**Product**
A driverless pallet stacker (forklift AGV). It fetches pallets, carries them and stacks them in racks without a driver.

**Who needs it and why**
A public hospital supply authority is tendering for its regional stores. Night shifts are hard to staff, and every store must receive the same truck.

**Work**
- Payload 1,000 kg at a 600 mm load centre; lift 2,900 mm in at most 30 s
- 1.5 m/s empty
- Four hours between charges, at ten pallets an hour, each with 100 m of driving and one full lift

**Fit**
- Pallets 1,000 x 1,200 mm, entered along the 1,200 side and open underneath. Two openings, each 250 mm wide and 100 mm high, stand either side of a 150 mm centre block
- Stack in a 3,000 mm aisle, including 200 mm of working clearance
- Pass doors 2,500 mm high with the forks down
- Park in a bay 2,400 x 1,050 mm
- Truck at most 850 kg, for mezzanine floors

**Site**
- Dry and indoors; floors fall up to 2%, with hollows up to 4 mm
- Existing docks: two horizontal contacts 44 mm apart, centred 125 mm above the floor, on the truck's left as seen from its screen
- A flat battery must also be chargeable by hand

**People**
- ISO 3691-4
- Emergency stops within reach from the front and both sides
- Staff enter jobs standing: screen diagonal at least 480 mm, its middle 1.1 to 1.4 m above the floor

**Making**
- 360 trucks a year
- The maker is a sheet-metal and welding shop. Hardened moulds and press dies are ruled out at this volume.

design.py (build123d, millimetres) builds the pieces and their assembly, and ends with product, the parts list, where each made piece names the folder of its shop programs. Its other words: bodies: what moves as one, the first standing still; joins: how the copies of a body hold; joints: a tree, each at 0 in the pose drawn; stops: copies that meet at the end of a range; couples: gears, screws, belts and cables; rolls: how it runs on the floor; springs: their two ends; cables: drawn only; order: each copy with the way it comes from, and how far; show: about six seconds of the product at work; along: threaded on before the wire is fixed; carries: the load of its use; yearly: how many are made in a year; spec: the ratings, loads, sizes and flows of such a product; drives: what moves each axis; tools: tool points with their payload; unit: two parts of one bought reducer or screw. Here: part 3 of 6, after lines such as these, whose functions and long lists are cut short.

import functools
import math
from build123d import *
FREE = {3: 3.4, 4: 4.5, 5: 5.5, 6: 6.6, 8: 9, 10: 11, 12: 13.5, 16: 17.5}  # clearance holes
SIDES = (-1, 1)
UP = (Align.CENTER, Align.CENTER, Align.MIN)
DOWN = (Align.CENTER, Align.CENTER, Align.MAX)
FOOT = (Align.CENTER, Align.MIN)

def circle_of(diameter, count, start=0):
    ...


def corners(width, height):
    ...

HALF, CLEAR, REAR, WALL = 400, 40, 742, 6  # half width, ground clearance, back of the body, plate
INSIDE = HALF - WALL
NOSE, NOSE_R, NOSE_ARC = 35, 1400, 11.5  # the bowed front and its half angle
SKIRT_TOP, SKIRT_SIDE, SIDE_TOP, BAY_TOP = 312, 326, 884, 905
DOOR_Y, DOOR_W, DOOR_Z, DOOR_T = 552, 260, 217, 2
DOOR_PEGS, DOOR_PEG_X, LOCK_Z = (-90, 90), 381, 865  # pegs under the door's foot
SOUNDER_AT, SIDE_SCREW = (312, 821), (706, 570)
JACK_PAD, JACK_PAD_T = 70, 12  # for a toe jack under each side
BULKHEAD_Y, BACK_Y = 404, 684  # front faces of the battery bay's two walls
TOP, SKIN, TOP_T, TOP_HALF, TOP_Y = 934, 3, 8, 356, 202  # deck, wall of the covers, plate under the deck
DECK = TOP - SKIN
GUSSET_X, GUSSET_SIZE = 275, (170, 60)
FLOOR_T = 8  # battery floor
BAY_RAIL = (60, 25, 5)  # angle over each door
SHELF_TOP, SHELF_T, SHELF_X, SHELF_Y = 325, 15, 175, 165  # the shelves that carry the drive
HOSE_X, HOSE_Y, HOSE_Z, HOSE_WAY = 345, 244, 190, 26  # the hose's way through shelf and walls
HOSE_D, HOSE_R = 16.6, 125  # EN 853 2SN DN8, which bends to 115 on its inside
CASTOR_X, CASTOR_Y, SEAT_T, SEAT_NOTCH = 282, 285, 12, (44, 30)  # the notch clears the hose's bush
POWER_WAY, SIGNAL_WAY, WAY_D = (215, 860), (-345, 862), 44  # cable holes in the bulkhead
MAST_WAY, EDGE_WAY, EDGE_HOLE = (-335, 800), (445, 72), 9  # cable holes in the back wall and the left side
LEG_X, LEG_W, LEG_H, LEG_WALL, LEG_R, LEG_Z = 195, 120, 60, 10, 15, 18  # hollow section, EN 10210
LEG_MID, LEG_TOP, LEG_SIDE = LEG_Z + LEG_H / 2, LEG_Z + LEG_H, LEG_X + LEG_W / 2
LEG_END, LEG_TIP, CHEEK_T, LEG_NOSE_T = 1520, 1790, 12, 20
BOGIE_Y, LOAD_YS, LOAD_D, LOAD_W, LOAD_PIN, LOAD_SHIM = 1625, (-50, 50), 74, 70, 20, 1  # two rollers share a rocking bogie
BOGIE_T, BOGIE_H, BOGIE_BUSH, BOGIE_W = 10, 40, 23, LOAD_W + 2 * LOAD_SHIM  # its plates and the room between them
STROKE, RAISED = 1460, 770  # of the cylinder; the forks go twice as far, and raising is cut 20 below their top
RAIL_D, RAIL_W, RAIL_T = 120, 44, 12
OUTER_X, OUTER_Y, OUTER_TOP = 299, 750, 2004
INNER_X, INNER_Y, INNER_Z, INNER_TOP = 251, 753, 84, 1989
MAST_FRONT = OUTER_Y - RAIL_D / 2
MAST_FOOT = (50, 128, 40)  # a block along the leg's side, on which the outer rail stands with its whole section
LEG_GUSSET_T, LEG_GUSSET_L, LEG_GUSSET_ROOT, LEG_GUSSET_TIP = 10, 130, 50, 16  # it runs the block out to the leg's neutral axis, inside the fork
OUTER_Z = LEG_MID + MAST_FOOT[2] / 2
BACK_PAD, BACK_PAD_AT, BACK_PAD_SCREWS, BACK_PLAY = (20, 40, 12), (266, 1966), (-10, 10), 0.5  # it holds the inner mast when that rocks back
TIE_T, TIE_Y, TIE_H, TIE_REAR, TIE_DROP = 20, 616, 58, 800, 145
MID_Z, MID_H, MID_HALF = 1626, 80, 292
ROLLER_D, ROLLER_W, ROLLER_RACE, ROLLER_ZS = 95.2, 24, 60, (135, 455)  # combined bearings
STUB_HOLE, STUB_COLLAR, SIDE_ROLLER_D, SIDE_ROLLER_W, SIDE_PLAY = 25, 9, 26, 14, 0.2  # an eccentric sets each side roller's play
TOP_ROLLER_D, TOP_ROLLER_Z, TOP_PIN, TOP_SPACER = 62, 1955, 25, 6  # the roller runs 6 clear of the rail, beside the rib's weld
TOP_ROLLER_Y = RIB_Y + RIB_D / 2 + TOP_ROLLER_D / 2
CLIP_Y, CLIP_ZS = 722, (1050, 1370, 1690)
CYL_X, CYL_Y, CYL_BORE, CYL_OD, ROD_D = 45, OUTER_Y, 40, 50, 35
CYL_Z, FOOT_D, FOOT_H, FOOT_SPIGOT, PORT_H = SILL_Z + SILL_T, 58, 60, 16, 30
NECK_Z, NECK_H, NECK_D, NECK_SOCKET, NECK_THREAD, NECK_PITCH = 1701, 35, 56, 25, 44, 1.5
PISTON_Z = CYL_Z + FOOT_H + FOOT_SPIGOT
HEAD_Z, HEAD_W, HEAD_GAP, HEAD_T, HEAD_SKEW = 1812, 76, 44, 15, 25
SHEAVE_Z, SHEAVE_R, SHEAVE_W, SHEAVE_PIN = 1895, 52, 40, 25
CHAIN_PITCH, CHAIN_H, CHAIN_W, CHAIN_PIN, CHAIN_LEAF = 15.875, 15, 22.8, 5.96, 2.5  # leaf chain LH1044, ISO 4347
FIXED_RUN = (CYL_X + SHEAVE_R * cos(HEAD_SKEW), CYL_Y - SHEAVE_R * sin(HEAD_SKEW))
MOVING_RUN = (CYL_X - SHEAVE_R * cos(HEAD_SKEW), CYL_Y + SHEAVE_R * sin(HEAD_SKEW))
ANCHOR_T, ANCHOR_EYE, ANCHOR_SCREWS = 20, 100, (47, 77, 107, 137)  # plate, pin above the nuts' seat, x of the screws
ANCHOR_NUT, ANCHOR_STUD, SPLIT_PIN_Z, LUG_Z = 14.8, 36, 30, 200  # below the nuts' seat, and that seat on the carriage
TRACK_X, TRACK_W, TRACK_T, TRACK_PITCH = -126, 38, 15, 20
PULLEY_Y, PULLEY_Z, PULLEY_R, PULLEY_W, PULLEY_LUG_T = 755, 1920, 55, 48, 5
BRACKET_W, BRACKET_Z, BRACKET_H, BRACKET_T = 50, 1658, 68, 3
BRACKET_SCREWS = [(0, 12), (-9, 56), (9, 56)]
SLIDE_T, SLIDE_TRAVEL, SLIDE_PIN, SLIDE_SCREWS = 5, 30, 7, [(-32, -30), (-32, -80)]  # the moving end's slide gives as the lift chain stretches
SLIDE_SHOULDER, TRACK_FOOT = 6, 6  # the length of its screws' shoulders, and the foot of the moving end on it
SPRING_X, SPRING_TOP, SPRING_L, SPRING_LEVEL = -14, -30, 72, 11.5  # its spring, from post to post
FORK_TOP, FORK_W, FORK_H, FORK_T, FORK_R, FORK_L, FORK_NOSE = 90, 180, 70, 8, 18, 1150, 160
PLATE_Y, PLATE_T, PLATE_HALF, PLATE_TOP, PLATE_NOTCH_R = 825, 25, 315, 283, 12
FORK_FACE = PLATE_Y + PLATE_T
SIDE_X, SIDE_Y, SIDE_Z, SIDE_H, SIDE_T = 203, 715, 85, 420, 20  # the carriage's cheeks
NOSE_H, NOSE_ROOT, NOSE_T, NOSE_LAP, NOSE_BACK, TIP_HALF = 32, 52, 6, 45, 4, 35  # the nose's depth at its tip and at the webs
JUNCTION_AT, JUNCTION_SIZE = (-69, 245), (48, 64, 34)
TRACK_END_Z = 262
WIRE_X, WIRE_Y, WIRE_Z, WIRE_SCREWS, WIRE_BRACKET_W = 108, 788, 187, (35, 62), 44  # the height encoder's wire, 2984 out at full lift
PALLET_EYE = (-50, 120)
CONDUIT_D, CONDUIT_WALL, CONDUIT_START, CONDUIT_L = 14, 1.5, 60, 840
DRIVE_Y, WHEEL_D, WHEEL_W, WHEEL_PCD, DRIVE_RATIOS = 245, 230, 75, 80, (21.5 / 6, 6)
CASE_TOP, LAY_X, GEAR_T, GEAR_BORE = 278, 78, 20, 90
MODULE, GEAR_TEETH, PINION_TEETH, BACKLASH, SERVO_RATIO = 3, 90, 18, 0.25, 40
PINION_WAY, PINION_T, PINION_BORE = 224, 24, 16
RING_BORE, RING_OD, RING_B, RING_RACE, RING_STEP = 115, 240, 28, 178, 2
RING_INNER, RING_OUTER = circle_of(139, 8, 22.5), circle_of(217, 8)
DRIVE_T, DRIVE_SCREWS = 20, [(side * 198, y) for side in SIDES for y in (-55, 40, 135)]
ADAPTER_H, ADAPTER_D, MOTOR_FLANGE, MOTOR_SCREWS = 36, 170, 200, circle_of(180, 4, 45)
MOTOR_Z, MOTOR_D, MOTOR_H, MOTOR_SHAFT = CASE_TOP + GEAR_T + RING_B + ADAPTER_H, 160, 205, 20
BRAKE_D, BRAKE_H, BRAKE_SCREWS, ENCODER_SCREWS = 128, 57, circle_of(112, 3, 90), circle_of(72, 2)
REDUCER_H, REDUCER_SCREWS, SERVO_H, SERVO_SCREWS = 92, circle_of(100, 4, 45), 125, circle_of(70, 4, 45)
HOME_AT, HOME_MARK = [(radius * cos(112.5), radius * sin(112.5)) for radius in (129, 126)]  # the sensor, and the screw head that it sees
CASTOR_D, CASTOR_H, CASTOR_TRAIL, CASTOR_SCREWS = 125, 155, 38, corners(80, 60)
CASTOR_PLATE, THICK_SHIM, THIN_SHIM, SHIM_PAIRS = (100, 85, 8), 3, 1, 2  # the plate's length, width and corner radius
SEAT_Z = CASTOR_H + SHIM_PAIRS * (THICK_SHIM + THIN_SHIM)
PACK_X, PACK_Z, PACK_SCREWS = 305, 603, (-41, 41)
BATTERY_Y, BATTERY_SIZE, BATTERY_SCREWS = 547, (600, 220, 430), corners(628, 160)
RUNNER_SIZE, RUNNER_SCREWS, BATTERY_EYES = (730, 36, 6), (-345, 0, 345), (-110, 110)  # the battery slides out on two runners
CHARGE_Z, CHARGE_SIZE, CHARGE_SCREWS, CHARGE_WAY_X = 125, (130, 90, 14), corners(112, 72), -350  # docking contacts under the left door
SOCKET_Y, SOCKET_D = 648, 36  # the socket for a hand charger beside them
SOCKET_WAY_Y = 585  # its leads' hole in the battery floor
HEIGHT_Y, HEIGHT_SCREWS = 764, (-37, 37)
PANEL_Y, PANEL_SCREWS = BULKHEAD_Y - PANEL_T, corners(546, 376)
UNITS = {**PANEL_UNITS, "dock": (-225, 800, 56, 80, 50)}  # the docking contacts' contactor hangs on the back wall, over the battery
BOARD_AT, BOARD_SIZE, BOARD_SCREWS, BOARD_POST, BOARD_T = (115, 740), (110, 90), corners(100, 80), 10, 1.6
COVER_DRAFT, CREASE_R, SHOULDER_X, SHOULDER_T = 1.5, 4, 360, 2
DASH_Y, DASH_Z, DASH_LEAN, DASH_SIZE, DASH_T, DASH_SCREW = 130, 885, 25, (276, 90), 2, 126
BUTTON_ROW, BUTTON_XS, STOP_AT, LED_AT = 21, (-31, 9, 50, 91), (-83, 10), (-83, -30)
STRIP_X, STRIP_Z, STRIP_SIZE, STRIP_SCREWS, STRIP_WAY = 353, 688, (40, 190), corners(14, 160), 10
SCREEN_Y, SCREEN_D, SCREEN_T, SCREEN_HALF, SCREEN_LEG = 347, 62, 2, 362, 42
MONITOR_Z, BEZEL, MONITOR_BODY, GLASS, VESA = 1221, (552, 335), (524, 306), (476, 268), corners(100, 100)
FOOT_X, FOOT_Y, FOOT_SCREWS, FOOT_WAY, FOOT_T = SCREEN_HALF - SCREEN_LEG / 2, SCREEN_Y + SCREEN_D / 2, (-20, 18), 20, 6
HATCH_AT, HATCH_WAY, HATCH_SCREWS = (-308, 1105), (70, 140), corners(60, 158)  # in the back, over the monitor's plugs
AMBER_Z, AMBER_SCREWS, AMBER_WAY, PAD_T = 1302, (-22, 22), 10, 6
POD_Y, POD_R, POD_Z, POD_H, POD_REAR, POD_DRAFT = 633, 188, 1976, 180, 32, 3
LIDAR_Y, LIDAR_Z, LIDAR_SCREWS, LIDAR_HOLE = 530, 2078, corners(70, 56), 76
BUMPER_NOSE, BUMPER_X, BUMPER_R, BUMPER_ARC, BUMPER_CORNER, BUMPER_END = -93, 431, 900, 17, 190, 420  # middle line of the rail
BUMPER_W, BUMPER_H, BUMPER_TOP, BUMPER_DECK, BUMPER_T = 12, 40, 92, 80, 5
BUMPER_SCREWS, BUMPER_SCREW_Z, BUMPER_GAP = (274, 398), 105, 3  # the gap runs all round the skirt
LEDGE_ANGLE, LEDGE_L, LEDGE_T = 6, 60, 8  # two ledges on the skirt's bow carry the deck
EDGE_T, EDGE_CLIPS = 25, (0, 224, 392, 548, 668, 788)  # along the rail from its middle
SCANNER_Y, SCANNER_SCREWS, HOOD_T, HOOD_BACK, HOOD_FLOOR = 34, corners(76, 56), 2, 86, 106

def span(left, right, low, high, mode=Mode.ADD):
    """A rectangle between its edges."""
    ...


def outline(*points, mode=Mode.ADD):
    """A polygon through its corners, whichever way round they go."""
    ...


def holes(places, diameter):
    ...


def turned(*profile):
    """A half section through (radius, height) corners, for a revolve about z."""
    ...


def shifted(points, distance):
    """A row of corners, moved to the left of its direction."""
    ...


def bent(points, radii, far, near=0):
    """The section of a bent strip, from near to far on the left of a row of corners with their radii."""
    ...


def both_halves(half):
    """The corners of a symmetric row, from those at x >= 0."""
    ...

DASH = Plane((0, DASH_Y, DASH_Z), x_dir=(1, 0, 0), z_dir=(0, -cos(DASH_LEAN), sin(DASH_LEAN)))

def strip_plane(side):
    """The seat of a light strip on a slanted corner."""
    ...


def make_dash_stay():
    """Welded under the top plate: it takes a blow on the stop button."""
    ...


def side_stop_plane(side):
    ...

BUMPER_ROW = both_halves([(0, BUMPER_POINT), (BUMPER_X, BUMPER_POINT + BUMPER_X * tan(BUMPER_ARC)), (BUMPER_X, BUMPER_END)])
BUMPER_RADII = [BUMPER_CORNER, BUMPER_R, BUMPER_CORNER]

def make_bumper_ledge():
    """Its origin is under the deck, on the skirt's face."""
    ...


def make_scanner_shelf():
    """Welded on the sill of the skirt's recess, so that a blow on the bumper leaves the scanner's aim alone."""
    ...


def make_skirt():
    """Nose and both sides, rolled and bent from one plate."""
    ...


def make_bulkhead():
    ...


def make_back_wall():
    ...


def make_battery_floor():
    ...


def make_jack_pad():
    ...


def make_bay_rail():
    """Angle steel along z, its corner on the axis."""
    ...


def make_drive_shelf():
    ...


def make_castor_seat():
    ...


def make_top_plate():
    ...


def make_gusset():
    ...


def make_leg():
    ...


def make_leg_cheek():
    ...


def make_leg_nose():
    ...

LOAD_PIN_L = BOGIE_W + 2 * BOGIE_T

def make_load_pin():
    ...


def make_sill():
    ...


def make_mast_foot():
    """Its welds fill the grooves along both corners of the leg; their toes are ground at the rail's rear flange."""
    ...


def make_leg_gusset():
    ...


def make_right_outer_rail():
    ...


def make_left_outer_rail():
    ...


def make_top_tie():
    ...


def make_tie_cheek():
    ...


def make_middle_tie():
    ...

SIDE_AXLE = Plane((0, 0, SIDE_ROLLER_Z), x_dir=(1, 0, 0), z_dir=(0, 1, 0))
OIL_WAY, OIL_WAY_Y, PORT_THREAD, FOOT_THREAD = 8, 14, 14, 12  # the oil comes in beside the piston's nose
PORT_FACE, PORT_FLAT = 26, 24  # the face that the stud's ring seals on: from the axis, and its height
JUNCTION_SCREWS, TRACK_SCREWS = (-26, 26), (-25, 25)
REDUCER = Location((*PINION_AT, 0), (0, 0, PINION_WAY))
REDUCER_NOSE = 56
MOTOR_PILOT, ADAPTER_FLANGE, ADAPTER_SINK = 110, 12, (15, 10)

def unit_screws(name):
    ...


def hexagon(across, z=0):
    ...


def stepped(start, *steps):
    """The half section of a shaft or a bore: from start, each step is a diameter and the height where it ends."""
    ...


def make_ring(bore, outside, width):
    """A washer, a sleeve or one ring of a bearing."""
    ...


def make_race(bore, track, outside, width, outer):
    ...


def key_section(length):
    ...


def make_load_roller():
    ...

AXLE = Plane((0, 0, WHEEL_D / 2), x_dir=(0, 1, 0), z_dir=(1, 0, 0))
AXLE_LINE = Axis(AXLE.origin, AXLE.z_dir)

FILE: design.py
HUB_FACE, HUB_T, WHEEL_STUDS = -22, 10, circle_of(WHEEL_PCD, 5)
STAGE_Z, STAGE_T, SHAFT_END = 242, 16, 252  # the helical stage, and the end of the motor's shaft
TAPER_BEARINGS = [(0, (40, 62, 80, 19.75)), (94, (25, 40, 52, 16.25))]  # 30208 and 30205


def make_wheel_hub():
    half, rim = WHEEL_W / 2, WHEEL_D / 2 - 15
    with BuildPart() as hub:
        revolve(turned((25.05, HUB_FACE), (rim - 12, HUB_FACE), (rim - 8, half), (rim, half), (rim, -half), (rim - 10, -half), (rim - 14, HUB_FACE - HUB_T), (25.05, HUB_FACE - HUB_T)), Axis.Z)
        with Locations(*WHEEL_STUDS):
            Hole(FREE[12] / 2)
    return hub.part


def make_tyre():
    with BuildPart() as tyre:
        Cylinder(WHEEL_D / 2, WHEEL_W)
        fillet(tyre.edges().filter_by(GeomType.CIRCLE), 6)
        Hole(WHEEL_D / 2 - 15)
    return tyre.part


def make_gear_case():
    with BuildPart() as case:
        with BuildSketch(Plane.XY.offset(CASE_TOP)):
            Circle(80)
            with Locations((LAY_X, 0)):
                Circle(68)
        extrude(amount=-40)
        with BuildSketch(Plane.XY.offset(WHEEL_D / 2)):
            with Locations((LAY_X, 0)):
                RectangleRounded(68, 84, 20)
        extrude(amount=CASE_TOP - 40 - WHEEL_D / 2)
        revolve(stepped(CASE_TOP, (GEAR_BORE - 0.1, CASE_TOP + 10)), Axis.Z)
        revolve(AXLE * turned((0, -8), (48, -8), (52, 44), (80, 44), (80, 98), (50, 116), (0, 116)), AXLE_LINE)
        revolve(AXLE * stepped(-8, (62, 0), (80, 19.75), (70, 50), (148, 91), (46, 94), (52, 110.25), (46, 112)), AXLE_LINE, mode=Mode.SUBTRACT)
        revolve(stepped(STAGE_Z - 0.2, (36, STAGE_Z + STAGE_T + 0.2), (30.1, CASE_TOP + 10)), Axis.Z, mode=Mode.SUBTRACT)
        revolve(Pos(LAY_X, 0) * stepped(160, (30.1, STAGE_Z - 0.2), (126, STAGE_Z + STAGE_T + 0.2), (20.1, CASE_TOP - 6)), Axis((LAY_X, 0, 0), (0, 0, 1)), mode=Mode.SUBTRACT)
        with Locations(*[(x, y, CASE_TOP) for x, y in RING_INNER]):
            Hole(8 / 2, 18.5)
    return case.part

def make_wheel_shaft():
    with BuildPart() as shaft:  # with the crown wheel and the wheel's studs
        revolve(stepped(HUB_FACE - HUB_T, (50, HUB_FACE), (104, -10), (40, 52), (144, 65.5), (25, 110.25)), Axis.Z)
        with Locations(*[(x, y, HUB_FACE) for x, y in WHEEL_STUDS]):
            Cylinder(12 / 2, 25, align=DOWN)
    return shaft.part


def make_lay_shaft():
    with BuildPart() as shaft:  # bevel pinion and helical wheel
        revolve(stepped(165, (24, 190), (30, STAGE_Z), (122, STAGE_Z + STAGE_T), (20, CASE_TOP - 8)), Axis.Z)
    return shaft.part


def keyed(diameter, z, play=0):
    """The section of a motor's shaft with its key, DIN 6885."""
    width = 6 if diameter > 17 else 5
    with BuildSketch(Plane.XY.offset(z)) as section:
        Circle(diameter / 2 + play)
        span(0, (diameter + width - 1) / 2 + 15 * play, -width / 2 - play, width / 2 + play)
    return section.sketch


def make_input_pinion():
    with BuildPart() as pinion:
        revolve(stepped(STAGE_Z, (33, STAGE_Z + STAGE_T), (30, CASE_TOP + 10)), Axis.Z)
        extrude(keyed(MOTOR_SHAFT, SHAFT_END - 1, 0.02), amount=50, mode=Mode.SUBTRACT)
    return pinion.part


def make_slewing_ring(outer):
    with BuildPart() as ring:  # four-point ball bearing with lip seals
        add(make_race(RING_BORE, RING_RACE - 2, RING_OD, RING_B + RING_STEP, outer))
        split(bisect_by=Plane.XY.offset(RING_STEP if outer else RING_B), keep=Keep.TOP if outer else Keep.BOTTOM)
        with Locations(*(RING_OUTER if outer else RING_INNER)):
            Hole((8 if outer else FREE[8]) / 2)
    return ring.part


TERMINAL_Y, TERMINAL_Z = -92, 190


def make_traction_stator():
    with BuildPart() as motor:
        ribs = [step for z in range(40, 180, 16) for step in ((MOTOR_D, z), (MOTOR_D - 10, z + 8))]
        revolve(stepped(-4, (MOTOR_PILOT - 0.1, 0), (MOTOR_FLANGE, 12), *ribs, (MOTOR_D, MOTOR_H)), Axis.Z)
        with Locations((0, TERMINAL_Y + 5, TERMINAL_Z)):
            Box(70, 42, 70, align=DOWN)
        revolve(stepped(-4, (30.1, 39.8), (91, 165.2), (30.1, MOTOR_H)), Axis.Z, mode=Mode.SUBTRACT)
        with Locations(*[(x, y, 12) for x, y in MOTOR_SCREWS]):
            Hole(FREE[8] / 2, 12)
        with Locations(*[(x, y, MOTOR_H) for x, y in BRAKE_SCREWS]):
            Hole(6 / 2, 16)
    return motor.part


ENCODER_H = 30


def make_traction_rotor():
    with BuildPart() as rotor:
        revolve(stepped(SHAFT_END - MOTOR_Z, (MOTOR_SHAFT, -4), (30, 40), (90, 165), (30, MOTOR_H - 1), (MOTOR_SHAFT, MOTOR_H + 30), (10, MOTOR_H + BRAKE_H + 20)), Axis.Z)
        extrude(keyed(MOTOR_SHAFT, SHAFT_END - MOTOR_Z), amount=34)
        extrude(keyed(MOTOR_SHAFT, MOTOR_H + 8), amount=22)
        with Locations((7, 0, MOTOR_H + BRAKE_H)):
            Box(6, 12, 30, align=UP, mode=Mode.SUBTRACT)  # flat for the encoder
    return rotor.part


def make_brake_body():
    with BuildPart() as brake:
        revolve(stepped(0, (BRAKE_D, 9), (BRAKE_D - 4, 25), (BRAKE_D, BRAKE_H)), Axis.Z)
        revolve(stepped(0, (36, 9), (98, 18.1), (34.2, 31), (14, BRAKE_H)), Axis.Z, mode=Mode.SUBTRACT)
        with BuildSketch(Plane.XZ):  # hand release, for towing
            span(BRAKE_D / 2 - 4, BRAKE_D / 2 + 8, 12, 22)
            span(BRAKE_D / 2 + 3, BRAKE_D / 2 + 8, 12, BRAKE_H + 20)
        extrude(amount=8, both=True)
        with Locations(*BRAKE_SCREWS):
            Hole(6.4 / 2)
        with Locations(*[(x, y, BRAKE_H) for x, y in ENCODER_SCREWS]):
            Hole(3 / 2, 10)
    return brake.part


def make_brake_disc():
    with BuildPart() as disc:
        revolve(stepped(9.05, (96, 18.05), (34, 29)), Axis.Z)
        extrude(keyed(MOTOR_SHAFT, 0, 0.02), amount=30, mode=Mode.SUBTRACT)
    return disc.part


def make_encoder_body():
    with BuildPart() as encoder:
        with BuildSketch():
            SlotOverall(82, 14)
            holes(ENCODER_SCREWS, FREE[3])
        extrude(amount=2)
        Cylinder(29, ENCODER_H, align=UP)
        revolve(stepped(0, (18.1, 11.9), (45, 14.1), (18.1, 22)), Axis.Z, mode=Mode.SUBTRACT)
    return encoder.part


def make_encoder_hub():
    with BuildPart() as hub:
        revolve(stepped(1, (18, 12), (44, 14), (18, 20)), Axis.Z)
        with BuildSketch():
            Circle(10.04 / 2)
            span(4.02, 6, -6, 6, Mode.SUBTRACT)
        extrude(amount=20, mode=Mode.SUBTRACT)
    return hub.part


PINION_Z = CASE_TOP + (GEAR_T - PINION_T) / 2
PLATE_TOP_Z = SHELF_TOP + DRIVE_T
PINION_SEAT = PINION_Z + PINION_T - PLATE_TOP_Z  # the shaft's shoulder, from the reducer's flange


def make_reducer_case():
    with BuildPart() as case:
        with BuildSketch():
            RectangleRounded(86, 86, 6)
            holes(REDUCER_SCREWS, FREE[6])
        extrude(amount=10)
        revolve(stepped(PINION_SEAT + 3, (REDUCER_NOSE - 0.1, 0), (80, REDUCER_H)), Axis.Z)
        revolve(stepped(PINION_SEAT + 3, (20.1, 11.9), (62, 49.9), (30.1, 85.1), (20, REDUCER_H - 4), (50.05, REDUCER_H)), Axis.Z, mode=Mode.SUBTRACT)
        with Locations(*[(x, y, REDUCER_H) for x, y in SERVO_SCREWS]):
            Hole(5 / 2, 12)
    return case.part


def make_reducer_output():
    with BuildPart() as shaft:
        revolve(stepped(PINION_SEAT - PINION_T + 1, (PINION_BORE - 0.02, PINION_SEAT), (20, 12), (60, 49.5)), Axis.Z)
        revolve(stepped(30, (13, 50)), Axis.Z, mode=Mode.SUBTRACT)
        extrude(Pos(0, 0, PINION_SEAT - PINION_T / 2) * key_section(20), amount=5, mode=Mode.SUBTRACT)
        with Locations(Plane((0, 0, PINION_SEAT - PINION_T + 1), z_dir=(0, 0, -1))):
            Hole(5 / 2, 13)
    return shaft.part


def make_reducer_input():
    with BuildPart() as sun:
        revolve(stepped(32, (12, 50), (30, 85)), Axis.Z)
        extrude(keyed(14, 61, 0.02), amount=24, mode=Mode.SUBTRACT)
    return sun.part


def make_servo_stator():
    with BuildPart() as servo:
        with BuildSketch():
            RectangleRounded(60, 60, 3)
        extrude(amount=SERVO_H)
        with BuildSketch(Plane.XY.offset(8)):
            with Locations(*corners(54, 54)):
                RectangleRounded(16, 16, 5)
        extrude(amount=SERVO_H, mode=Mode.SUBTRACT)
        Cylinder(25, 3, align=DOWN)
        revolve(stepped(-3, (14.1, 19.9), (31, 85.1), (14.1, 100)), Axis.Z, mode=Mode.SUBTRACT)
        with Locations(*SERVO_SCREWS):
            Hole(FREE[5] / 2)
    return servo.part


def make_servo_rotor():
    with BuildPart() as rotor:
        revolve(stepped(-30, (14, 20), (30, 85), (14, 98)), Axis.Z)
        extrude(keyed(14, -30), amount=20)
    return rotor.part


@functools.cache
def make_barrel_sensor(size, length):
    """Its face is on z = 0 and its cable leaves at -length."""
    with BuildPart() as sensor:
        revolve(stepped(0, (size, 8 - length), (size - 4, -length)), Axis.Z)
    return sensor.part


# ---------------------------------------------------------------- hydraulics and chains
PUMP_AT, BLOCK_H, PUMP_TOP, TANK_D, TANK_NECK = (PACK_X, 330), 64, 795, 130, 14
TANK_X, TANK_SIZE = 283, (206, 140, 200)  # the cylinder takes 1.8 of its 5 litres
PUMP_DRIVE_AT, PUMP_DRIVE_Z, PUMP_DRIVE_SIZE, PUMP_DRIVE_GRIP = (222, 330), 680, (42, 70, 100), 31
COIL_AT, GAUGE_AT = (185, 262, PACK_Z), (195, 296, PACK_Z)  # the ends of the lowering valve and the pressure switch
TANK_SCREWS = [Plane((PUMP_AT[0] + x, PUMP_AT[1] + y, PACK_Z - BLOCK_H / 2 - TANK_NECK / 2), z_dir=(x, y, 0)) for x, y in circle_of(TANK_D, 4, 30)]
PUMP_DRIVE_SCREWS = [Plane((PUMP_DRIVE_AT[0] + PUMP_DRIVE_SIZE[0] / 2, PUMP_DRIVE_AT[1], PUMP_DRIVE_Z + z), z_dir=(-1, 0, 0)) for z in (15, 85)]
PUMP_SCREWS, PUMP_FLANGE = [(PUMP_AT[0] + x, PUMP_AT[1] + y) for x, y in corners(104, 104)], 8
FITTING_HEX, FITTING_L = 8, 20


def make_pump_block():
    with BuildPart() as block:
        with BuildSketch(Plane.XY.offset(PACK_Z)):
            span(PACK_X - 65, PACK_X + 65, HOSE_Y - 18, BULKHEAD_Y)
        extrude(amount=BLOCK_H / 2, both=True)
        with Locations((*PUMP_AT, PACK_Z - BLOCK_H / 2)):
            Cylinder(TANK_D / 2 - 3, TANK_NECK, align=DOWN)  # the tank's spigot
            Box(56, 64, 80, align=DOWN)  # gear pump
            Cylinder(9, TANK_SIZE[2], align=DOWN)  # suction pipe
        with Locations(*TANK_SCREWS):
            Hole(5 / 2, 13)
        with Locations((*PUMP_AT, PACK_Z + BLOCK_H / 2)):
            Hole(30, 12)
        with Locations(*[(x, y, PACK_Z + BLOCK_H / 2) for x, y in PUMP_SCREWS]):
            Hole(6 / 2, 16)
        with Locations(*[Plane((PACK_X + x, BULKHEAD_Y, PACK_Z), z_dir=(0, 1, 0)) for x in PACK_SCREWS]):
            Hole(10 / 2, 18)
        with Locations(Plane((HOSE_X, HOSE_Y, PACK_Z - BLOCK_H / 2), z_dir=(0, 0, -1))):
            Hole(16 / 2, 14)
            Hole(4, 30)
    return block.part


def make_oil_tank():
    top, wall = PACK_Z - BLOCK_H / 2 - TANK_NECK, 1.5
    with BuildPart() as tank:
        with Locations((TANK_X, PUMP_AT[1], top)):
            Box(*TANK_SIZE, align=DOWN)
        fillet(tank.edges().filter_by(Axis.Z), 16)
        with BuildSketch(Plane.XY.offset(top - wall)):
            with Locations((TANK_X, PUMP_AT[1])):
                RectangleRounded(TANK_SIZE[0] - 2 * wall, TANK_SIZE[1] - 2 * wall, 16 - wall)
        extrude(amount=2 * wall - TANK_SIZE[2], mode=Mode.SUBTRACT)
        with Locations((*PUMP_AT, top + TANK_NECK)):
            Cylinder(TANK_D / 2, TANK_NECK, align=DOWN)
            Hole(TANK_D / 2 - 3, TANK_NECK + wall)
        with Locations(*TANK_SCREWS):
            Hole(FREE[5] / 2, 5)
        with Locations((TANK_X - TANK_SIZE[0] / 2 + 24, PUMP_AT[1] + 10, top)):
            Cylinder(15, 26, align=UP)  # filler with its breather cap
    return tank.part


def make_pump_motor():
    with BuildPart() as motor:
        with Locations((*PUMP_AT, PUMP_TOP)):
            Cylinder(58, PUMP_TOP - PACK_Z - BLOCK_H / 2, align=DOWN)
        fillet(motor.edges().sort_by(Axis.Z)[-1], 8)
        with BuildSketch(Plane.XY.offset(PACK_Z + BLOCK_H / 2)):
            with Locations(PUMP_AT):
                RectangleRounded(TANK_D, TANK_D, 10)
            holes(PUMP_SCREWS, FREE[6])
        extrude(amount=PUMP_FLANGE)
        with Locations((*PUMP_AT, PACK_Z + BLOCK_H / 2)):
            Cylinder(30, 10, align=DOWN)
        with Locations((PUMP_DRIVE_AT[0] + PUMP_DRIVE_SIZE[0] / 2, PUMP_DRIVE_AT[1], PUMP_DRIVE_Z)):
            Box(20, 50, PUMP_DRIVE_SIZE[2], align=(Align.MIN, Align.CENTER, Align.MIN))  # saddle with the links to its drive
        with Locations(*PUMP_DRIVE_SCREWS):
            Hole(5 / 2, 12)
        with Locations((*PUMP_AT, PUMP_TOP)):
            Cylinder(8, 12, align=UP)  # minus terminal
    return motor.part


def make_pump_drive():
    with BuildPart() as drive:
        with Locations((*PUMP_DRIVE_AT, PUMP_DRIVE_Z)):
            Box(*PUMP_DRIVE_SIZE, align=UP)
            with Locations((-PUMP_DRIVE_SIZE[0] / 2, 0)):
                with GridLocations(0, 10, 1, 6):
                    Box(16, 6, PUMP_DRIVE_SIZE[2], align=UP, mode=Mode.SUBTRACT)  # cooling fins
        with Locations(*[screw.offset(PUMP_DRIVE_SIZE[0]) for screw in PUMP_DRIVE_SCREWS]):
            CounterBoreHole(FREE[5] / 2, 5, PUMP_DRIVE_SIZE[0] - PUMP_DRIVE_GRIP)
    return drive.part


def make_pressure_switch():
    with BuildPart() as switch:
        revolve(stepped(0, (12, 8), (22, PACK_X - 65 - GAUGE_AT[0])), Axis.Z)
    return switch.part


def make_valve_coil():
    with BuildPart() as coil:
        revolve(stepped(0, (14, 6), (38, 46), (24, PACK_X - 65 - COIL_AT[0])), Axis.Z)
    return coil.part


def make_hose_fitting():
    """A stud M16 x 1.5 toward -z, and one for the hose's nut, ISO 8434-1."""
    with BuildPart() as fitting:
        extrude(hexagon(19), amount=FITTING_HEX)
        revolve(stepped(-12, (16, FITTING_L)), Axis.Z)
        Hole(OIL_WAY / 2)
    return fitting.part


PORTS = [Plane((HOSE_X, HOSE_Y, PACK_Z - BLOCK_H / 2), z_dir=(0, 0, -1)), Plane((CYL_X, CYL_Y - PORT_FACE, CYL_Z + PORT_H), z_dir=(0, -1, 0))]
HOSE_NUT = 10  # the length of its thread


def make_hose():
    """With the swivel nut that is crimped on each end."""
    start, end = [port.offset(FITTING_L) for port in PORTS]
    across = (BULKHEAD_Y + BACK_Y) / 2
    with BuildPart() as hose:
        with BuildLine() as path:
            FilletPolyline(start.origin, (HOSE_X, HOSE_Y, HOSE_Z), (HOSE_X, across, HOSE_Z), (CYL_X, across, end.origin.Z), end.origin, radius=HOSE_R)
        with BuildSketch(start):
            Circle(HOSE_D / 2)
            Circle(OIL_WAY / 2, mode=Mode.SUBTRACT)
        sweep(path=path.line)
        for seat in (start, end):
            extrude(seat * hexagon(19, -HOSE_NUT), amount=HOSE_NUT + 5)
            with Locations(seat):
                Cylinder(16 / 2, HOSE_NUT, align=DOWN, mode=Mode.SUBTRACT)
                Cylinder(OIL_WAY / 2, 5, align=UP, mode=Mode.SUBTRACT)
    return hose.part


FIXED_EYE, MOVING_EYE = MID_Z - ANCHOR_T + ANCHOR_EYE, LUG_Z + ANCHOR_EYE
END_LINKS = 7  # the straight ends stay below sheave and pulley at full lift
CHAIN_END, TRACK_END = END_LINKS * CHAIN_PITCH + CHAIN_H / 2, END_LINKS * TRACK_PITCH


def make_chain_end():
    """It rises from the anchor's pin, which lies along y; its leaves are laced 4 x 4."""
    with BuildPart() as chain:
        for first, start, leaves in ((1, -4, 1), (0, -3, 2), (1, -1, 2), (0, 1, 2), (1, 3, 1)):
            with BuildSketch(Plane.XZ.offset(start * CHAIN_LEAF)):
                with Locations(*[(0, k * CHAIN_PITCH) for k in range(first, END_LINKS, 2)]):
                    Rectangle(CHAIN_H - 5, CHAIN_PITCH, align=FOOT)
                    with Locations((0, 0), (0, CHAIN_PITCH)):
                        Circle(CHAIN_H / 2)
            extrude(amount=leaves * CHAIN_LEAF)
        with Locations(*[(0, 0, k * CHAIN_PITCH) for k in range(END_LINKS + 1)]):
            Cylinder(CHAIN_PIN / 2, CHAIN_W, rotation=(90, 0, 0))
        Cylinder(CHAIN_PIN / 2, CHAIN_W + 8, rotation=(90, 0, 0))
    return chain.part


def make_chain_anchor():
    """Its origin is the chain's last pin, which lies along y."""
    with BuildPart() as anchor:
        with BuildSketch(Plane.XZ):
            Circle(8)
            outline(*both_halves([(8, 0), (10, -9), (10, -24)]))
            holes([(0, 0)], CHAIN_PIN + 0.1)
        extrude(amount=CHAIN_W / 2 + 4, both=True)
        with Locations(*[(0, side * 2 * CHAIN_LEAF, -9) for side in SIDES]):  # a comb: the pin shears in four planes
            Box(24, 2 * CHAIN_LEAF + 0.2, 24, align=UP, mode=Mode.SUBTRACT)
        revolve(stepped(-24, (16, -ANCHOR_EYE - ANCHOR_STUD)), Axis.Z)
        with Locations((0, 0, -ANCHOR_EYE - SPLIT_PIN_Z)):
            Cylinder(4 / 2, 20, rotation=(90, 0, 0), mode=Mode.SUBTRACT)
    return anchor.part


TRACK_START, TRACK_END_H, TRACK_WAY = BRACKET_Z + BRACKET_H + 14, 24, (28, 9)


def make_track_links():
    with BuildPart() as chain:
        Box(TRACK_W, TRACK_T, TRACK_END, align=UP)
        with Locations(*[(0, side * TRACK_T / 2, k * TRACK_PITCH) for k in range(1, END_LINKS) for side in SIDES]):
            Box(TRACK_W, 3, 3, rotation=(45, 0, 0), mode=Mode.SUBTRACT)
        Box(*TRACK_WAY, TRACK_END, align=UP, mode=Mode.SUBTRACT)
    return chain.part


def make_fixed_track_end():
    """Its origin is the middle of the chain's end."""
    back, low = MAST_FRONT - TIE_T - PULLEY_Y + PULLEY_R, BRACKET_Z + BRACKET_SCREWS[1][1] - TRACK_START
    with BuildPart() as end:
        with BuildSketch(Plane.YZ):
            outline((back, 0), (TRACK_T / 2, 0), (TRACK_T / 2, -12), (back + 16, -12), (back + 16, low - 7), (back, low - 7))
        extrude(amount=TRACK_W / 2, both=True)
        Box(*TRACK_WAY, 30, mode=Mode.SUBTRACT)
        with Locations(*[Plane((x, back, low), z_dir=(0, -1, 0)) for x, _ in BRACKET_SCREWS[1:]]):
            Hole(4 / 2, 12)
    return end.part


def make_moving_track_end():
    """It stands on z = 0; the chain leaves at +y."""
    middle = PLATE_Y - SLIDE_T - PULLEY_Y - PULLEY_R
    with BuildPart() as end:
        Box(TRACK_W, TRACK_END_H, middle + TRACK_T / 2, align=UP)
        Box(2 * TRACK_SCREWS[1] + 12, TRACK_END_H, TRACK_FOOT, align=UP)
        with Locations((0, 0, middle)):
            Box(TRACK_WAY[0], TRACK_END_H, TRACK_WAY[1], mode=Mode.SUBTRACT)
        with Locations(*[(x, 0) for x in TRACK_SCREWS]):
            Hole(FREE[4] / 2)
    return end.part


CLIP_PITCH, MAST_CABLE = 22, 7


def make_twin_clip():
    with BuildPart() as clip:
        with BuildSketch(Plane.XZ):
            span(-CLIP_PITCH / 2, CLIP_PITCH / 2, 0, 3)
            with Locations(*[(side * CLIP_PITCH / 2, 5.2) for side in SIDES]):
                Circle(5.2)
                Circle(MAST_CABLE / 2 + 0.3, mode=Mode.SUBTRACT)
        extrude(amount=6, both=True)
        Hole(FREE[5] / 2)
    return clip.part


@functools.cache
def make_conduit_sleeve():
    """Pushed into each end of a fork conduit to keep the lead off the sawn edge; its two soft ribs are drawn as squeezed."""
    r = CONDUIT_D / 2 - CONDUIT_WALL
    ribs = [point for z in (-7, -3.5) for point in ((r - 0.4, z - 1), (r + 0.02, z), (r + 0.02, z + 1), (r - 0.4, z + 1))]
    with BuildPart() as sleeve:
        revolve(turned((r - 1.5, -9), (r - 0.4, -9), *ribs, (r - 0.4, 0), (r + 1.2, 0), (r + 1.2, 1.5), (r - 0.8, 1.5), (r - 1.5, 0.8)), Axis.Z)
    return sleeve.part


@functools.cache
def make_cable_bush(hole, wall):
    """A snap bush for a hole in a wall; its flange lies on z = 0, and four barbed fingers catch behind the wall."""
    r, tip = hole / 2, -wall - 3.5
    with BuildPart() as bush:
        revolve(turned((r - 1.2, tip), (r - 0.6, tip), (r + 0.5, -wall - 0.5), (r + 0.5, -wall - 0.3), (r - 0.1, -wall - 0.3), (r - 0.1, 0), (r + 2, 0), (r + 2, 1.5),
                       (r - 0.5, 1.5), (r - 1.2, 0.8)), Axis.Z)
        with BuildSketch():
            Rectangle(2 * hole, 1.6)
            Rectangle(1.6, 2 * hole)
        extrude(amount=tip, mode=Mode.SUBTRACT)
    return bush.part


# ---------------------------------------------------------------- electrical units
TERMINAL_H, STRIP_H = 18, 10
BATTERY_POSTS = [(205, -47), (225, 40), (165, 40)]  # where the leads leave the power plug: plus, and two for minus
POWER_SOCKET, CHARGE_SOCKET, PLUG_H = ((195, -3), (74, 104)), ((-250, 0), (40, 70)), 36  # middle and size


def make_battery():
    width, depth, height = BATTERY_SIZE
    with BuildPart() as battery:
        with BuildSketch():
            RectangleRounded(width, depth, 6)
        extrude(amount=height)
        with BuildSketch():
            RectangleRounded(width + 56, depth - 20, 6)
            holes(BATTERY_SCREWS, FREE[8])
        extrude(amount=3)
        with BuildSketch(Plane.XY.offset(height / 2)):  # a bow handle on each end
            RectangleRounded(width + 66, 124, 14)
            RectangleRounded(width + 54, 112, 8, mode=Mode.SUBTRACT)
        extrude(amount=18)
        with BuildSketch(Plane.XY.offset(height)):
            for middle, size in (POWER_SOCKET, CHARGE_SOCKET):
                with Locations(middle):
                    RectangleRounded(*size, 6)
            with Locations((width / 2 - 28, 0)):
                Circle(22)  # isolator, just behind the right door
        extrude(amount=TERMINAL_H)
        with Locations(*[(x, 0, height) for x in BATTERY_EYES]):
            Hole(10 / 2, 20)
    return battery.part


def make_battery_plug(size):
    with BuildPart() as plug:
        with BuildSketch():
            RectangleRounded(size[0] + 6, size[1] + 6, 9)
        extrude(amount=PLUG_H)
        with BuildSketch():
            RectangleRounded(*size, 6)
        extrude(amount=TERMINAL_H, mode=Mode.SUBTRACT)
    return plug.part


CHARGE_BAR, CHARGE_BARS, BAR_XS, CHARGE_CHAMBER = (90, 24, 5), (-22, 22), (-36, 36), 8
BAR_SCREWS = [(x, y) for y in CHARGE_BARS for x in BAR_XS]


def make_charging_plate():
    with BuildPart() as plate:
        with BuildSketch():
            RectangleRounded(*CHARGE_SIZE[:2], 6)
        extrude(amount=CHARGE_SIZE[2])
        Cylinder(20, CHARGE_CHAMBER, align=UP, mode=Mode.SUBTRACT)  # for the leads' terminals
        with Locations(*[(0, y, CHARGE_SIZE[2]) for y in CHARGE_BARS]):
            Box(*CHARGE_BAR, align=DOWN, mode=Mode.SUBTRACT)
        with Locations(*[(x, y, CHARGE_SIZE[2]) for x, y in BAR_SCREWS]):
            Hole(4 / 2, 11.5)
        with Locations(*[(x, y, CHARGE_SIZE[2]) for x, y in CHARGE_SCREWS]):
            CounterBoreHole(FREE[6] / 2, 5.5, CHARGE_SIZE[2] - 6)
    return plate.part


def make_charging_bar():
    with BuildPart() as bar:
        Box(*CHARGE_BAR, align=DOWN)
        with Locations(*[(x, 0) for x in BAR_XS]):
            CounterSinkHole(FREE[4] / 2, 9 / 2, counter_sink_angle=90)
    return bar.part


def make_unit(name):
    """A controller on its foot flange, with two rows of plugs."""
    _, _, width, height, depth = UNITS[name]
    with BuildPart() as unit:
        with BuildSketch():
            RectangleRounded(width, height + 28, 4)
            holes(unit_screws(name), FREE[4])
        extrude(amount=2)
        Box(width, height, depth, align=UP)
        with Locations(*[(0, side * (height / 2 - 15), depth) for side in SIDES]):
            Box(width - 12, 16, STRIP_H, align=UP)
        if width > 80:
            with Locations((0, 0, depth)):
                with GridLocations(12, 0, width // 12 - 1, 1):
                    Box(3, height - 60, 6, align=UP)  # cooling fins
    return unit.part


def make_junction_box():
    with BuildPart() as box:
        with BuildSketch():
            RectangleRounded(*JUNCTION_SIZE[:2], 4)
        extrude(amount=JUNCTION_SIZE[2])
        with Locations(*[(0, y, JUNCTION_SIZE[2]) for y in JUNCTION_SCREWS]):
            CounterBoreHole(FREE[4] / 2, 4, JUNCTION_SIZE[2] - 4)
    return box.part


HEIGHT_H = 75


def make_height_encoder():
    with BuildPart() as encoder:
        with BuildSketch():
            RectangleRounded(44, 90, 5)
            holes([(0, y) for y in HEIGHT_SCREWS], FREE[5])
        extrude(amount=3)
        Box(44, 60, 64, align=UP)
        with Locations((0, WIRE_Y - HEIGHT_Y)):
            Cylinder(6, HEIGHT_H, align=UP)
    return encoder.part


BEZEL_T = 4


def make_monitor():
    """It faces +z; the bezel's back is on z = 0."""
    with BuildPart() as monitor:
        with BuildSketch():
            RectangleRounded(*BEZEL, 4)
        extrude(amount=BEZEL_T)
        with BuildSketch():
            RectangleRounded(*MONITOR_BODY, 4)
        extrude(amount=SCREEN_T - SCREEN_D)
        with Locations((0, 0, BEZEL_T)):
            Box(GLASS[0] + 3, GLASS[1] + 3, 2, align=DOWN, mode=Mode.SUBTRACT)
        with Locations(*[Plane((x, y, SCREEN_T - SCREEN_D), z_dir=(0, 0, -1)) for x, y in VESA]):
            Hole(4 / 2, 10)
    return monitor.part


def make_monitor_glass():
    with BuildPart() as glass:
        with Locations((0, 0, BEZEL_T - 2)):
            Box(*GLASS, 1.5, align=UP)
    return glass.part


def make_amber_lamp():
    with BuildPart() as lamp:
        with BuildSketch(Plane.YZ) as side:
            outline(*both_halves([(32, 26), (47, 8), (47, 0)]))
            fillet(side.vertices().group_by(Axis.Y)[-1], 4)
        extrude(amount=29, both=True)
        with BuildSketch(*[Plane.YZ.offset(way * 29) for way in SIDES]):  # a sunk, ribbed panel in each flank
            outline(*both_halves([(34, 17), (42, 7), (42, 2)]))
            with GridLocations(11, 0, 6, 1):
                Rectangle(1.5, 40, mode=Mode.SUBTRACT)
        extrude(amount=1.5, both=True, mode=Mode.SUBTRACT)
        with Locations((0, 0, 26)):
            with GridLocations(0, 9, 1, 4):
                Box(60, 2, 3, mode=Mode.SUBTRACT)  # the lens's ribs
            with Locations(*[(0, y) for y in AMBER_SCREWS]):
                CounterBoreHole(FREE[4] / 2, 4, 18)
        add(make_ring(7.5, AMBER_WAY - 0.8, SCREEN_T + PAD_T).moved(Pos(0, 0, -SCREEN_T - PAD_T)))  # the sleeve that takes its lead through the wall
    return lamp.part


STRIP_T, STRIP_BACK_T = 8, 6


def make_light_strip():
    with BuildPart() as strip:
        with BuildSketch():
            RectangleRounded(*STRIP_SIZE, 17)
        extrude(amount=STRIP_T)
        fillet(strip.edges().group_by(Axis.Z)[-1], 4)
        with Locations(*[(x, y, STRIP_T) for x, y in STRIP_SCREWS]):
            CounterBoreHole(FREE[3] / 2, 3.1, 2)
    return strip.part


def make_strip_back():
    with BuildPart() as back:
        with BuildSketch():
            RectangleRounded(24, STRIP_SIZE[1] - 16, 4)
            holes(STRIP_SCREWS, 3)
            holes([(0, 0)], STRIP_WAY)
        extrude(amount=-STRIP_BACK_T)
    return back.part


SWITCH_DEPTH = {8: 22, 16: 30, 22: 42, 30: 24, SOCKET_D: 30}


@functools.cache
def make_switch_body(size, collar, height):
    """A panel unit: the collar stands on z = 0, the thread and the contacts lie behind."""
    with BuildPart() as body:
        Cylinder(collar / 2, height, align=UP)
        fillet(body.edges().sort_by(Axis.Z)[-1], min(1.5, height / 3))
        Cylinder(size / 2, 14, align=DOWN)
        Box(0.68 * size, 0.68 * size, SWITCH_DEPTH[size], align=DOWN)
        with Locations((0, 0, height)):
            Hole(0.36 * collar, height / 2)
    return body.part


@functools.cache
def make_switch_head(collar, height, kind, head=0):
    with BuildPart() as knob:
        with Locations((0, 0, height / 2)):
            Cylinder(0.36 * collar, height / 2 + (10 if kind == "mushroom" else 1), align=UP)
        if kind == "mushroom":
            with Locations((0, 0, height + 8)):
                Cylinder(head / 2, 10 + head / 8, align=UP)
            fillet(knob.edges().sort_by(Axis.Z)[-1], 5 + head / 12)
        if kind == "grip":
            with BuildSketch(Plane.XY.offset(height + 1)):
                SlotOverall(0.9 * collar, 0.26 * collar)
            extrude(amount=0.45 * collar)
        if kind in ("flush", "dished"):
            fillet(knob.edges().sort_by(Axis.Z)[-1], 1)
        if kind == "dished":
            with Locations((0, 0, height + 1)):
                Hole(0.2 * collar, 1.5)
    return knob.part


KEY_BOW, KEY_T, KEY_EYE, KEY_RING, KEY_WIRE, KEY_HANG = (20, 22), 2.4, 5, 16, 1.2, 12  # the last is the spare key's slant toward the panel


def key_blank(blade):
    """A key, from the middle of its eye toward -y."""
    with BuildSketch() as section:
        with Locations((0, -6)):
            RectangleRounded(*KEY_BOW, 6)
        span(-4, 4, -blade, -16)
        holes([(0, 0)], KEY_EYE)
    return section.sketch


def make_switch_keys():
    """The key in its cylinder, and the spare one on a ring, in one piece."""
    slack = (KEY_EYE - KEY_WIRE) / 2 + 0.2
    eye = Pos(0, 0, 32)
    ring = eye * Rot(KEY_HANG, 0, 0) * Pos(0, -slack - KEY_RING / 2)
    with BuildPart() as keys:
        add(make_switch_head(29, 8, "plain"))
        extrude(eye * (Plane.YZ * key_blank(24)), amount=KEY_T / 2, both=True)
        with Locations(ring):
            Torus(KEY_RING / 2, KEY_WIRE / 2)
        extrude(ring * Pos(0, -KEY_RING / 2 - slack) * Rot(0, 45, 0) * key_blank(42), amount=KEY_T / 2, both=True)
    return keys.part


def make_lock_barrel():
    with BuildPart() as barrel:
        Cylinder(19 / 2, 16, align=DOWN)
        Box(16, 20, 40, mode=Mode.INTERSECT)
        revolve(turned((0, 0), (24, 0), (24, 1), (21, 4), (14, 4), (12, 1), (9, 1), (9, 2), (0, 2)), Axis.Z)
        with Locations((0, 0, 2)):
            Box(2.3, 8, 16, mode=Mode.SUBTRACT)  # keyway
    return barrel.part


def make_lock_cam():
    grip = DOOR_T + BAY_RAIL[2]
    with BuildPart() as cam:
        extrude(Plane.YZ * bent([(-8, -16), (12.5, -16), (12.5, -grip), (BAY_TOP - BAY_RAIL[2] - LOCK_Z - 2, -grip)], [0.5, 2.5], -2), amount=8, both=True)
    return cam.part


KEYBOARD_AT, KEYBOARD_SIZE, MOUSE_AT = (-63, 238), (370, 135), (160, 235)


def make_keyboard():
    with BuildPart() as keyboard:
        with BuildSketch(Plane.XY.offset(3)):
            RectangleRounded(*KEYBOARD_SIZE, 8)
        extrude(amount=15)
        with Locations(*corners(KEYBOARD_SIZE[0] - 40, KEYBOARD_SIZE[1] - 40)):
            Cylinder(6, 3, align=UP)
        for x, columns in ((-42, 14), (138, 4)):
            with Locations((x, 4, 18)):
                with GridLocations(19, 19, columns, 6):
                    Box(16, 16, 6, align=UP)
    return keyboard.part


def make_mouse():
    with BuildPart() as mouse:
        with BuildSketch():
            RectangleRounded(58, 104, 26)
        extrude(amount=32)
        fillet(mouse.edges().group_by(Axis.Z)[-1], 22)
        with Locations(Plane((0, 22, 24), z_dir=(1, 0, 0))):
            Cylinder(11, 7)
    return mouse.part


LIDAR_H = 70


def make_lidar_base():
    with BuildPart() as base:
        with BuildSketch():
            RectangleRounded(100, 100, 12)
        extrude(amount=LIDAR_H)
        with Locations(*[Plane((x, y, 0), z_dir=(0, 0, -1)) for x, y in LIDAR_SCREWS]):
            Hole(5 / 2, 10)
    return base.part


def make_lidar_head():
    with BuildPart() as head:
        with Locations((0, 0, LIDAR_H)):
            Cylinder(35, 48, align=UP)
        with Locations((0, 0, LIDAR_H + 48)):
            Cylinder(36, 4, align=UP)  # the cap
        fillet(head.edges().sort_by(Axis.Z)[-1], 2)
    return head.part


def make_scanner():
    with BuildPart() as scanner:
        with BuildSketch():
            RectangleRounded(100, 90, 10)
        extrude(amount=48)
        revolve(turned((0, 48), (44, 48), (44, 56), (32, 58), (41, 96), (43, 96), (43, 106), (39, 110), (0, 110)), Axis.Z)
        with Locations(*[Plane((x, y, 0), z_dir=(0, 0, -1)) for x, y in SCANNER_SCREWS]):
            Hole(5 / 2, 12)
    return scanner.part


def make_contact_edge():
    with BuildPart() as edge:
        with BuildLine() as path:
            FilletPolyline(*shifted(BUMPER_ROW, -BUMPER_W / 2), radius=[radius + BUMPER_W / 2 for radius in BUMPER_RADII])
        with BuildSketch(Plane((-BUMPER_X - BUMPER_W / 2, BUMPER_END, BUMPER_TOP), x_dir=(-1, 0, 0), z_dir=(0, 1, 0))) as section:
            span(0, EDGE_T, -BUMPER_H, 0)
            fillet(section.vertices().group_by(Axis.X)[-1], 15)
        sweep(path=path.line)
    return edge.part


# ---------------------------------------------------------------- places
X, Y, Z = Vector(1, 0, 0), Vector(0, 1, 0), Vector(0, 0, 1)


def facing(point, way, x_dir=None):
    return Plane(point, x_dir=x_dir, z_dir=way).location


def wall_at(y):
    """Looking forward, with x and z as in the product."""
    return facing((0, y, 0), -Y, X)


def pattern(base, places, z=0):
    return [base * Pos(x, y, z) for x, y in places]


FLIP = Rot(180, 0, 0)
MAST, FORKS, STEER = Pos(0, 0, RAISED), Pos(0, 0, 2 * RAISED), Pos(0, DRIVE_Y, 0)
WHEEL, MOTOR = STEER * AXLE.location, STEER * Pos(0, 0, MOTOR_Z)
BRAKE = MOTOR * Pos(0, 0, MOTOR_H)
ENCODER = BRAKE * Pos(0, 0, BRAKE_H)
RING = STEER * Pos(0, 0, CASE_TOP + GEAR_T)
GEARHEAD = STEER * REDUCER * Pos(0, 0, PLATE_TOP_Z)
SERVO, OUTPUT = GEARHEAD * Pos(0, 0, REDUCER_H), GEARHEAD * Rot(0, 0, 180 / PINION_TEETH)
PINION_FOOT = OUTPUT * Pos(0, 0, PINION_SEAT - PINION_T)
HOME = STEER * facing((*HOME_AT, CASE_TOP + GEAR_T + 6.5), -Z)
CASTORS = [Pos(side * CASTOR_X, CASTOR_Y, CASTOR_H) for side in SIDES]
SHIMS = [castor * Pos(0, 0, k * (THIN_SHIM + THICK_SHIM)) for castor in CASTORS for k in range(SHIM_PAIRS)]
BOGIES = [Pos(side * LEG_X, BOGIE_Y, LOAD_D / 2) for side in SIDES]

BOGIE_PLATES = [bogie * Pos(way * (BOGIE_W + BOGIE_T) / 2, 0) for bogie in BOGIES for way in SIDES]
LOAD_ROLLERS = [bogie * facing((0, y, 0), X) for bogie in BOGIES for y in LOAD_YS]
LOAD_BEARINGS = [roller * turn * Pos(0, 0, LOAD_W / 2 - 14) for roller in LOAD_ROLLERS for turn in (Location(), FLIP)]
CHEEK_XS = [side * LEG_X + way * (LEG_W - CHEEK_T) / 2 for side in SIDES for way in SIDES]
STUBS = [MAST * facing((side * INNER_X, OUTER_Y, ROLLER_ZS[0]), side * X, Z) for side in SIDES]
STUBS += [FORKS * facing((side * SIDE_X, INNER_Y, z), side * X, Z) for side in SIDES for z in ROLLER_ZS]
ROLLERS, SIDE_ROLLERS = [[stub * place for stub in STUBS] for place in (Pos(0, 0, STUB_COLLAR), SIDE_AXLE.location)]
TOP_PINS = [facing((side * (OUTER_X + TIE_T), TOP_ROLLER_Y, TOP_ROLLER_Z), -side * X) for side in SIDES]
TOP_ROLLERS = [pin * Pos(0, 0, TIE_T + RAIL_T + TOP_SPACER) for pin in TOP_PINS]
BACK_PADS = [wall_at(MAST_FRONT) * Pos(side * BACK_PAD_AT[0], BACK_PAD_AT[1]) for side in SIDES]
CYLINDER = Pos(CYL_X, CYL_Y, 0)
GLAND, PISTON = CYLINDER * Pos(0, 0, NECK_Z + NECK_H), MAST * CYLINDER * Pos(0, 0, PISTON_Z)
HEAD = MAST * CYLINDER * Rot(0, 0, -HEAD_SKEW)
SHEAVE = HEAD * facing((0, 0, SHEAVE_Z), -Y, X)
PULLEY = MAST * facing((TRACK_X, PULLEY_Y, PULLEY_Z), -X, -Y)
PULLEY_GRIP = PULLEY_W / 2 + 1 + PULLEY_LUG_T
ANCHORS = [Location((*FIXED_RUN, FIXED_EYE), (0, 0, -HEAD_SKEW)), FORKS * Location((*MOVING_RUN, MOVING_EYE), (0, 0, -HEAD_SKEW))]
FORK_BACK = FORKS * wall_at(PLATE_Y)
SLIDE = FORK_BACK * Pos(TRACK_X, TRACK_END_Z)
SPRING_ENDS = [(SLIDE * Pos(SPRING_X, z, SPRING_LEVEL)).position for z in (SPRING_TOP - SPRING_L, SPRING_TOP)]
TIPS = [FORKS * Pos(side * LEG_X, FORK_FACE + FORK_L - FORK_NOSE, FORK_TOP) for side in SIDES]
EYE_L, EYE_NUT, EYE_SUNK = 55, 4, NOSE_BACK + 1
EYES = [(tip * facing((0, FORK_NOSE - EYE_SUNK, -FORK_T - NOSE_H / 2), Y, X), NOSE_BACK + NOSE_T - EYE_SUNK) for tip in TIPS]  # each face, and the seat of its back nut
EYES += [(FORKS * facing((PALLET_EYE[0], FORK_FACE + EYE_NUT, PALLET_EYE[1]), Y, X), PLATE_T + EYE_NUT)]
TRACK_BRACKET = wall_at(MAST_FRONT - TIE_T) * Pos(TRACK_X, BRACKET_Z)
CLIPS = [facing((-OUTER_X, CLIP_Y, z), -X, Y) for z in CLIP_ZS]
PANEL = wall_at(PANEL_Y)
BOARD = PANEL * Pos(*BOARD_AT, BOARD_POST)
BATTERY = Pos(0, BATTERY_Y, DOOR_Z + RUNNER_SIZE[2])
BATTERY_TOP = BATTERY * Pos(0, 0, BATTERY_SIZE[2])
CHARGE, SOCKET = [facing((-HALF, y, CHARGE_Z), -X, -Y) for y in (BATTERY_Y, SOCKET_Y)]
DOCK_CONTACTOR = wall_at(BACK_Y) * Pos(UNITS["dock"][:2])
PEGS = [Pos(side * DOOR_PEG_X, DOOR_Y + y, DOOR_Z) for side in SIDES for y in DOOR_PEGS]
DOORS = [Location((side * INSIDE, DOOR_Y, DOOR_Z), (0, 0, 90 - 90 * side)) for side in SIDES]
LOCKS = [facing((side * (INSIDE + DOOR_T), DOOR_Y, LOCK_Z), side * X, side * Y) for side in SIDES]
HOOD, POD = Pos(0, HOOD_BACK, BUMPER_DECK), Pos(0, POD_Y, POD_Z)
MONITOR, HATCH = wall_at(SCREEN_Y) * Pos(0, MONITOR_Z), facing((HATCH_AT[0], SCREEN_Y + SCREEN_D, HATCH_AT[1]), Y, X)
BUMPER_SEATS = [facing((side * HALF, y, BUMPER_SCREW_Z), side * X) for side in SIDES for y in BUMPER_SCREWS]
AMBERS = [facing((side * SCREEN_HALF, FOOT_Y, AMBER_Z), side * X, side * Y) for side in SIDES]
STRIPS = [strip_plane(side).location for side in SIDES]
SIDE_STOPS = [side_stop_plane(side).location for side in SIDES]
SOUNDER = facing((HALF, *SOUNDER_AT), X, Y)
BUTTONS = DASH.offset(DASH_T).location
STOP, START, LED = pattern(BUTTONS, [STOP_AT, (BUTTON_XS[0], BUTTON_ROW), LED_AT])
SELECTORS = [BUTTONS * Location((BUTTON_XS[k], -BUTTON_ROW), turn) for k, turn in ((0, -45), (2, 0))]
KEY_SWITCH = BUTTONS * Pos(BUTTON_XS[3], -BUTTON_ROW)
*SMALL_BUTTONS, RESET = pattern(BUTTONS, [(BUTTON_XS[1], -BUTTON_ROW), *[(x, BUTTON_ROW) for x in BUTTON_XS[1:]]])
BUSHES = {  # hole, wall, and for each its place and the piece that holds it
    "Large bush": (WAY_D, WALL, [*[(wall_at(BULKHEAD_Y) * Pos(way), "Bulkhead-1") for way in (POWER_WAY, SIGNAL_WAY)], (wall_at(BACK_Y) * Pos(MAST_WAY), "Back wall-1")]),
    "Hose bush": (HOSE_WAY, WALL, [*[(wall_at(BULKHEAD_Y) * Pos(side * HOSE_X, HOSE_Z), "Bulkhead-1") for side in SIDES],
                                   *[(wall_at(BACK_Y) * Pos(x, CYL_Z + PORT_H), "Back wall-1") for x in (CYL_X, WIRE_X)], (CHARGE * Pos(0, 0, -WALL) * FLIP, "Skirt-1")]),
    "Floor bush": (HOSE_WAY, FLOOR_T, [(Pos(CHARGE_WAY_X, y, DOOR_Z), "Battery floor-1") for y in (BATTERY_Y, SOCKET_WAY_Y)]),
    "Shelf bush": (HOSE_WAY, SHELF_T, [(Pos(side * HOSE_X, HOSE_Y, SHELF_TOP), f"Drive shelf-{k}") for k, side in enumerate(SIDES, 1)]),
    "Screen bush": (FOOT_WAY, TOP_T + SHOULDER_T + FOOT_T, [(facing((side * FOOT_X, FOOT_Y, DECK - TOP_T), -Z), f"Screen foot-{k}") for k, side in enumerate(SIDES, 1)]),
    "Small bush": (EDGE_HOLE, WALL, [(facing((-HALF, *EDGE_WAY), -X), "Skirt-1")]),
}
BEHIND = Pos(0, 0, -DASH_T) * FLIP

if __name__ == "__main__":
    assembly = Compound(children=[
        Location() * make_skirt(),  # Skirt-1
        Pos(0, BULKHEAD_Y, 0) * make_bulkhead(),  # Bulkhead-1
        Pos(0, BACK_Y, 0) * make_back_wall(),  # Back wall-1
        Pos(0, 0, DOOR_Z) * make_battery_floor(),  # Battery floor-1
        *[facing((side * INSIDE, BATTERY_Y, BAY_TOP), -side * Y, -side * X) * make_bay_rail() for side in SIDES],  # Bay rail
        *[Location((0, 0, SHELF_TOP - SHELF_T / 2), (0, 90 - 90 * side, 0)) * make_drive_shelf() for side in SIDES],  # Drive shelf
        *[Location((0, 0, SEAT_Z + SEAT_T / 2), (0, 90 - 90 * side, 0)) * make_castor_seat() for side in SIDES],  # Castor seat
        Pos(0, 0, DECK) * make_top_plate(),  # Top plate-1
        *[Pos(side * GUSSET_X, BULKHEAD_Y, DECK - TOP_T) * make_gusset() for side in SIDES],  # Gusset
        *[Pos(side * DASH_SCREW, 0, 0) * make_dash_stay() for side in SIDES],  # Dash stay
        *[Location((side * LEG_X, BULKHEAD_Y + WALL, LEG_MID), (-90, 0, 0)) * make_leg() for side in SIDES],  # Leg
        *[Pos(x, 0, 0) * make_leg_cheek() for x in CHEEK_XS],  # Leg cheek
        *[Pos(side * LEG_X, LEG_TIP, LEG_TOP) * make_leg_nose() for side in SIDES],  # Leg nose
        Pos(0, 0, CYL_Z) * make_sill(),  # Sill-1
        *[Pos(side * (INSIDE - JACK_PAD / 2), BULKHEAD_Y + WALL + JACK_PAD / 2, CLEAR) * make_jack_pad() for side in SIDES],  # Jack pad
        Pos(0, 0, BUMPER_DECK) * make_scanner_shelf(),  # Scanner shelf-1
        *[Location((0, NOSE + NOSE_R, BUMPER_DECK - BUMPER_T), side * LEDGE_ANGLE) * Pos(0, -NOSE_R) * make_bumper_ledge() for side in SIDES],  # Bumper ledge
        *[Pos(side * (LEG_SIDE + MAST_FOOT[0] / 2), MAST_FRONT, LEG_MID) * Rot(-90, 0, 0) * make_mast_foot() for side in SIDES],  # Mast foot
        *[Pos(side * (LEG_SIDE + LEG_GUSSET_T / 2), MAST_FRONT + MAST_FOOT[1], LEG_MID) * make_leg_gusset() for side in SIDES],  # Leg gusset
        Location((-OUTER_X, OUTER_Y, OUTER_Z), (0, 0, -90)) * make_left_outer_rail(),  # Left outer rail-1
        Location((OUTER_X, OUTER_Y, OUTER_Z), (0, 0, 90)) * make_right_outer_rail(),  # Right outer rail-1
        Pos(0, TIE_Y, OUTER_TOP) * make_top_tie(),  # Top tie-1
        *[Pos(side * (OUTER_X + TIE_T / 2), 0, OUTER_TOP) * make_tie_cheek() for side in SIDES],  # Tie cheek
        Pos(0, MAST_FRONT, MID_Z) * make_middle_tie(),  # Middle tie-1

        *[place * make_load_roller() for place in LOAD_ROLLERS],  # Load roller
        *[place * make_race(20, 28.6, 47, 14, True) for place in LOAD_BEARINGS],  # Load bearing outer ring
        *[place * make_race(20, 28.6, 47, 14, False) for place in LOAD_BEARINGS],  # Load bearing inner ring
        *[place * Pos(0, 0, 14) * make_ring(20.05, 28, LOAD_SHIM) for place in LOAD_BEARINGS],  # Load roller washer
        *[place * Pos(0, 0, -LOAD_PIN_L / 2) * make_load_pin() for place in LOAD_ROLLERS],  # Load pin
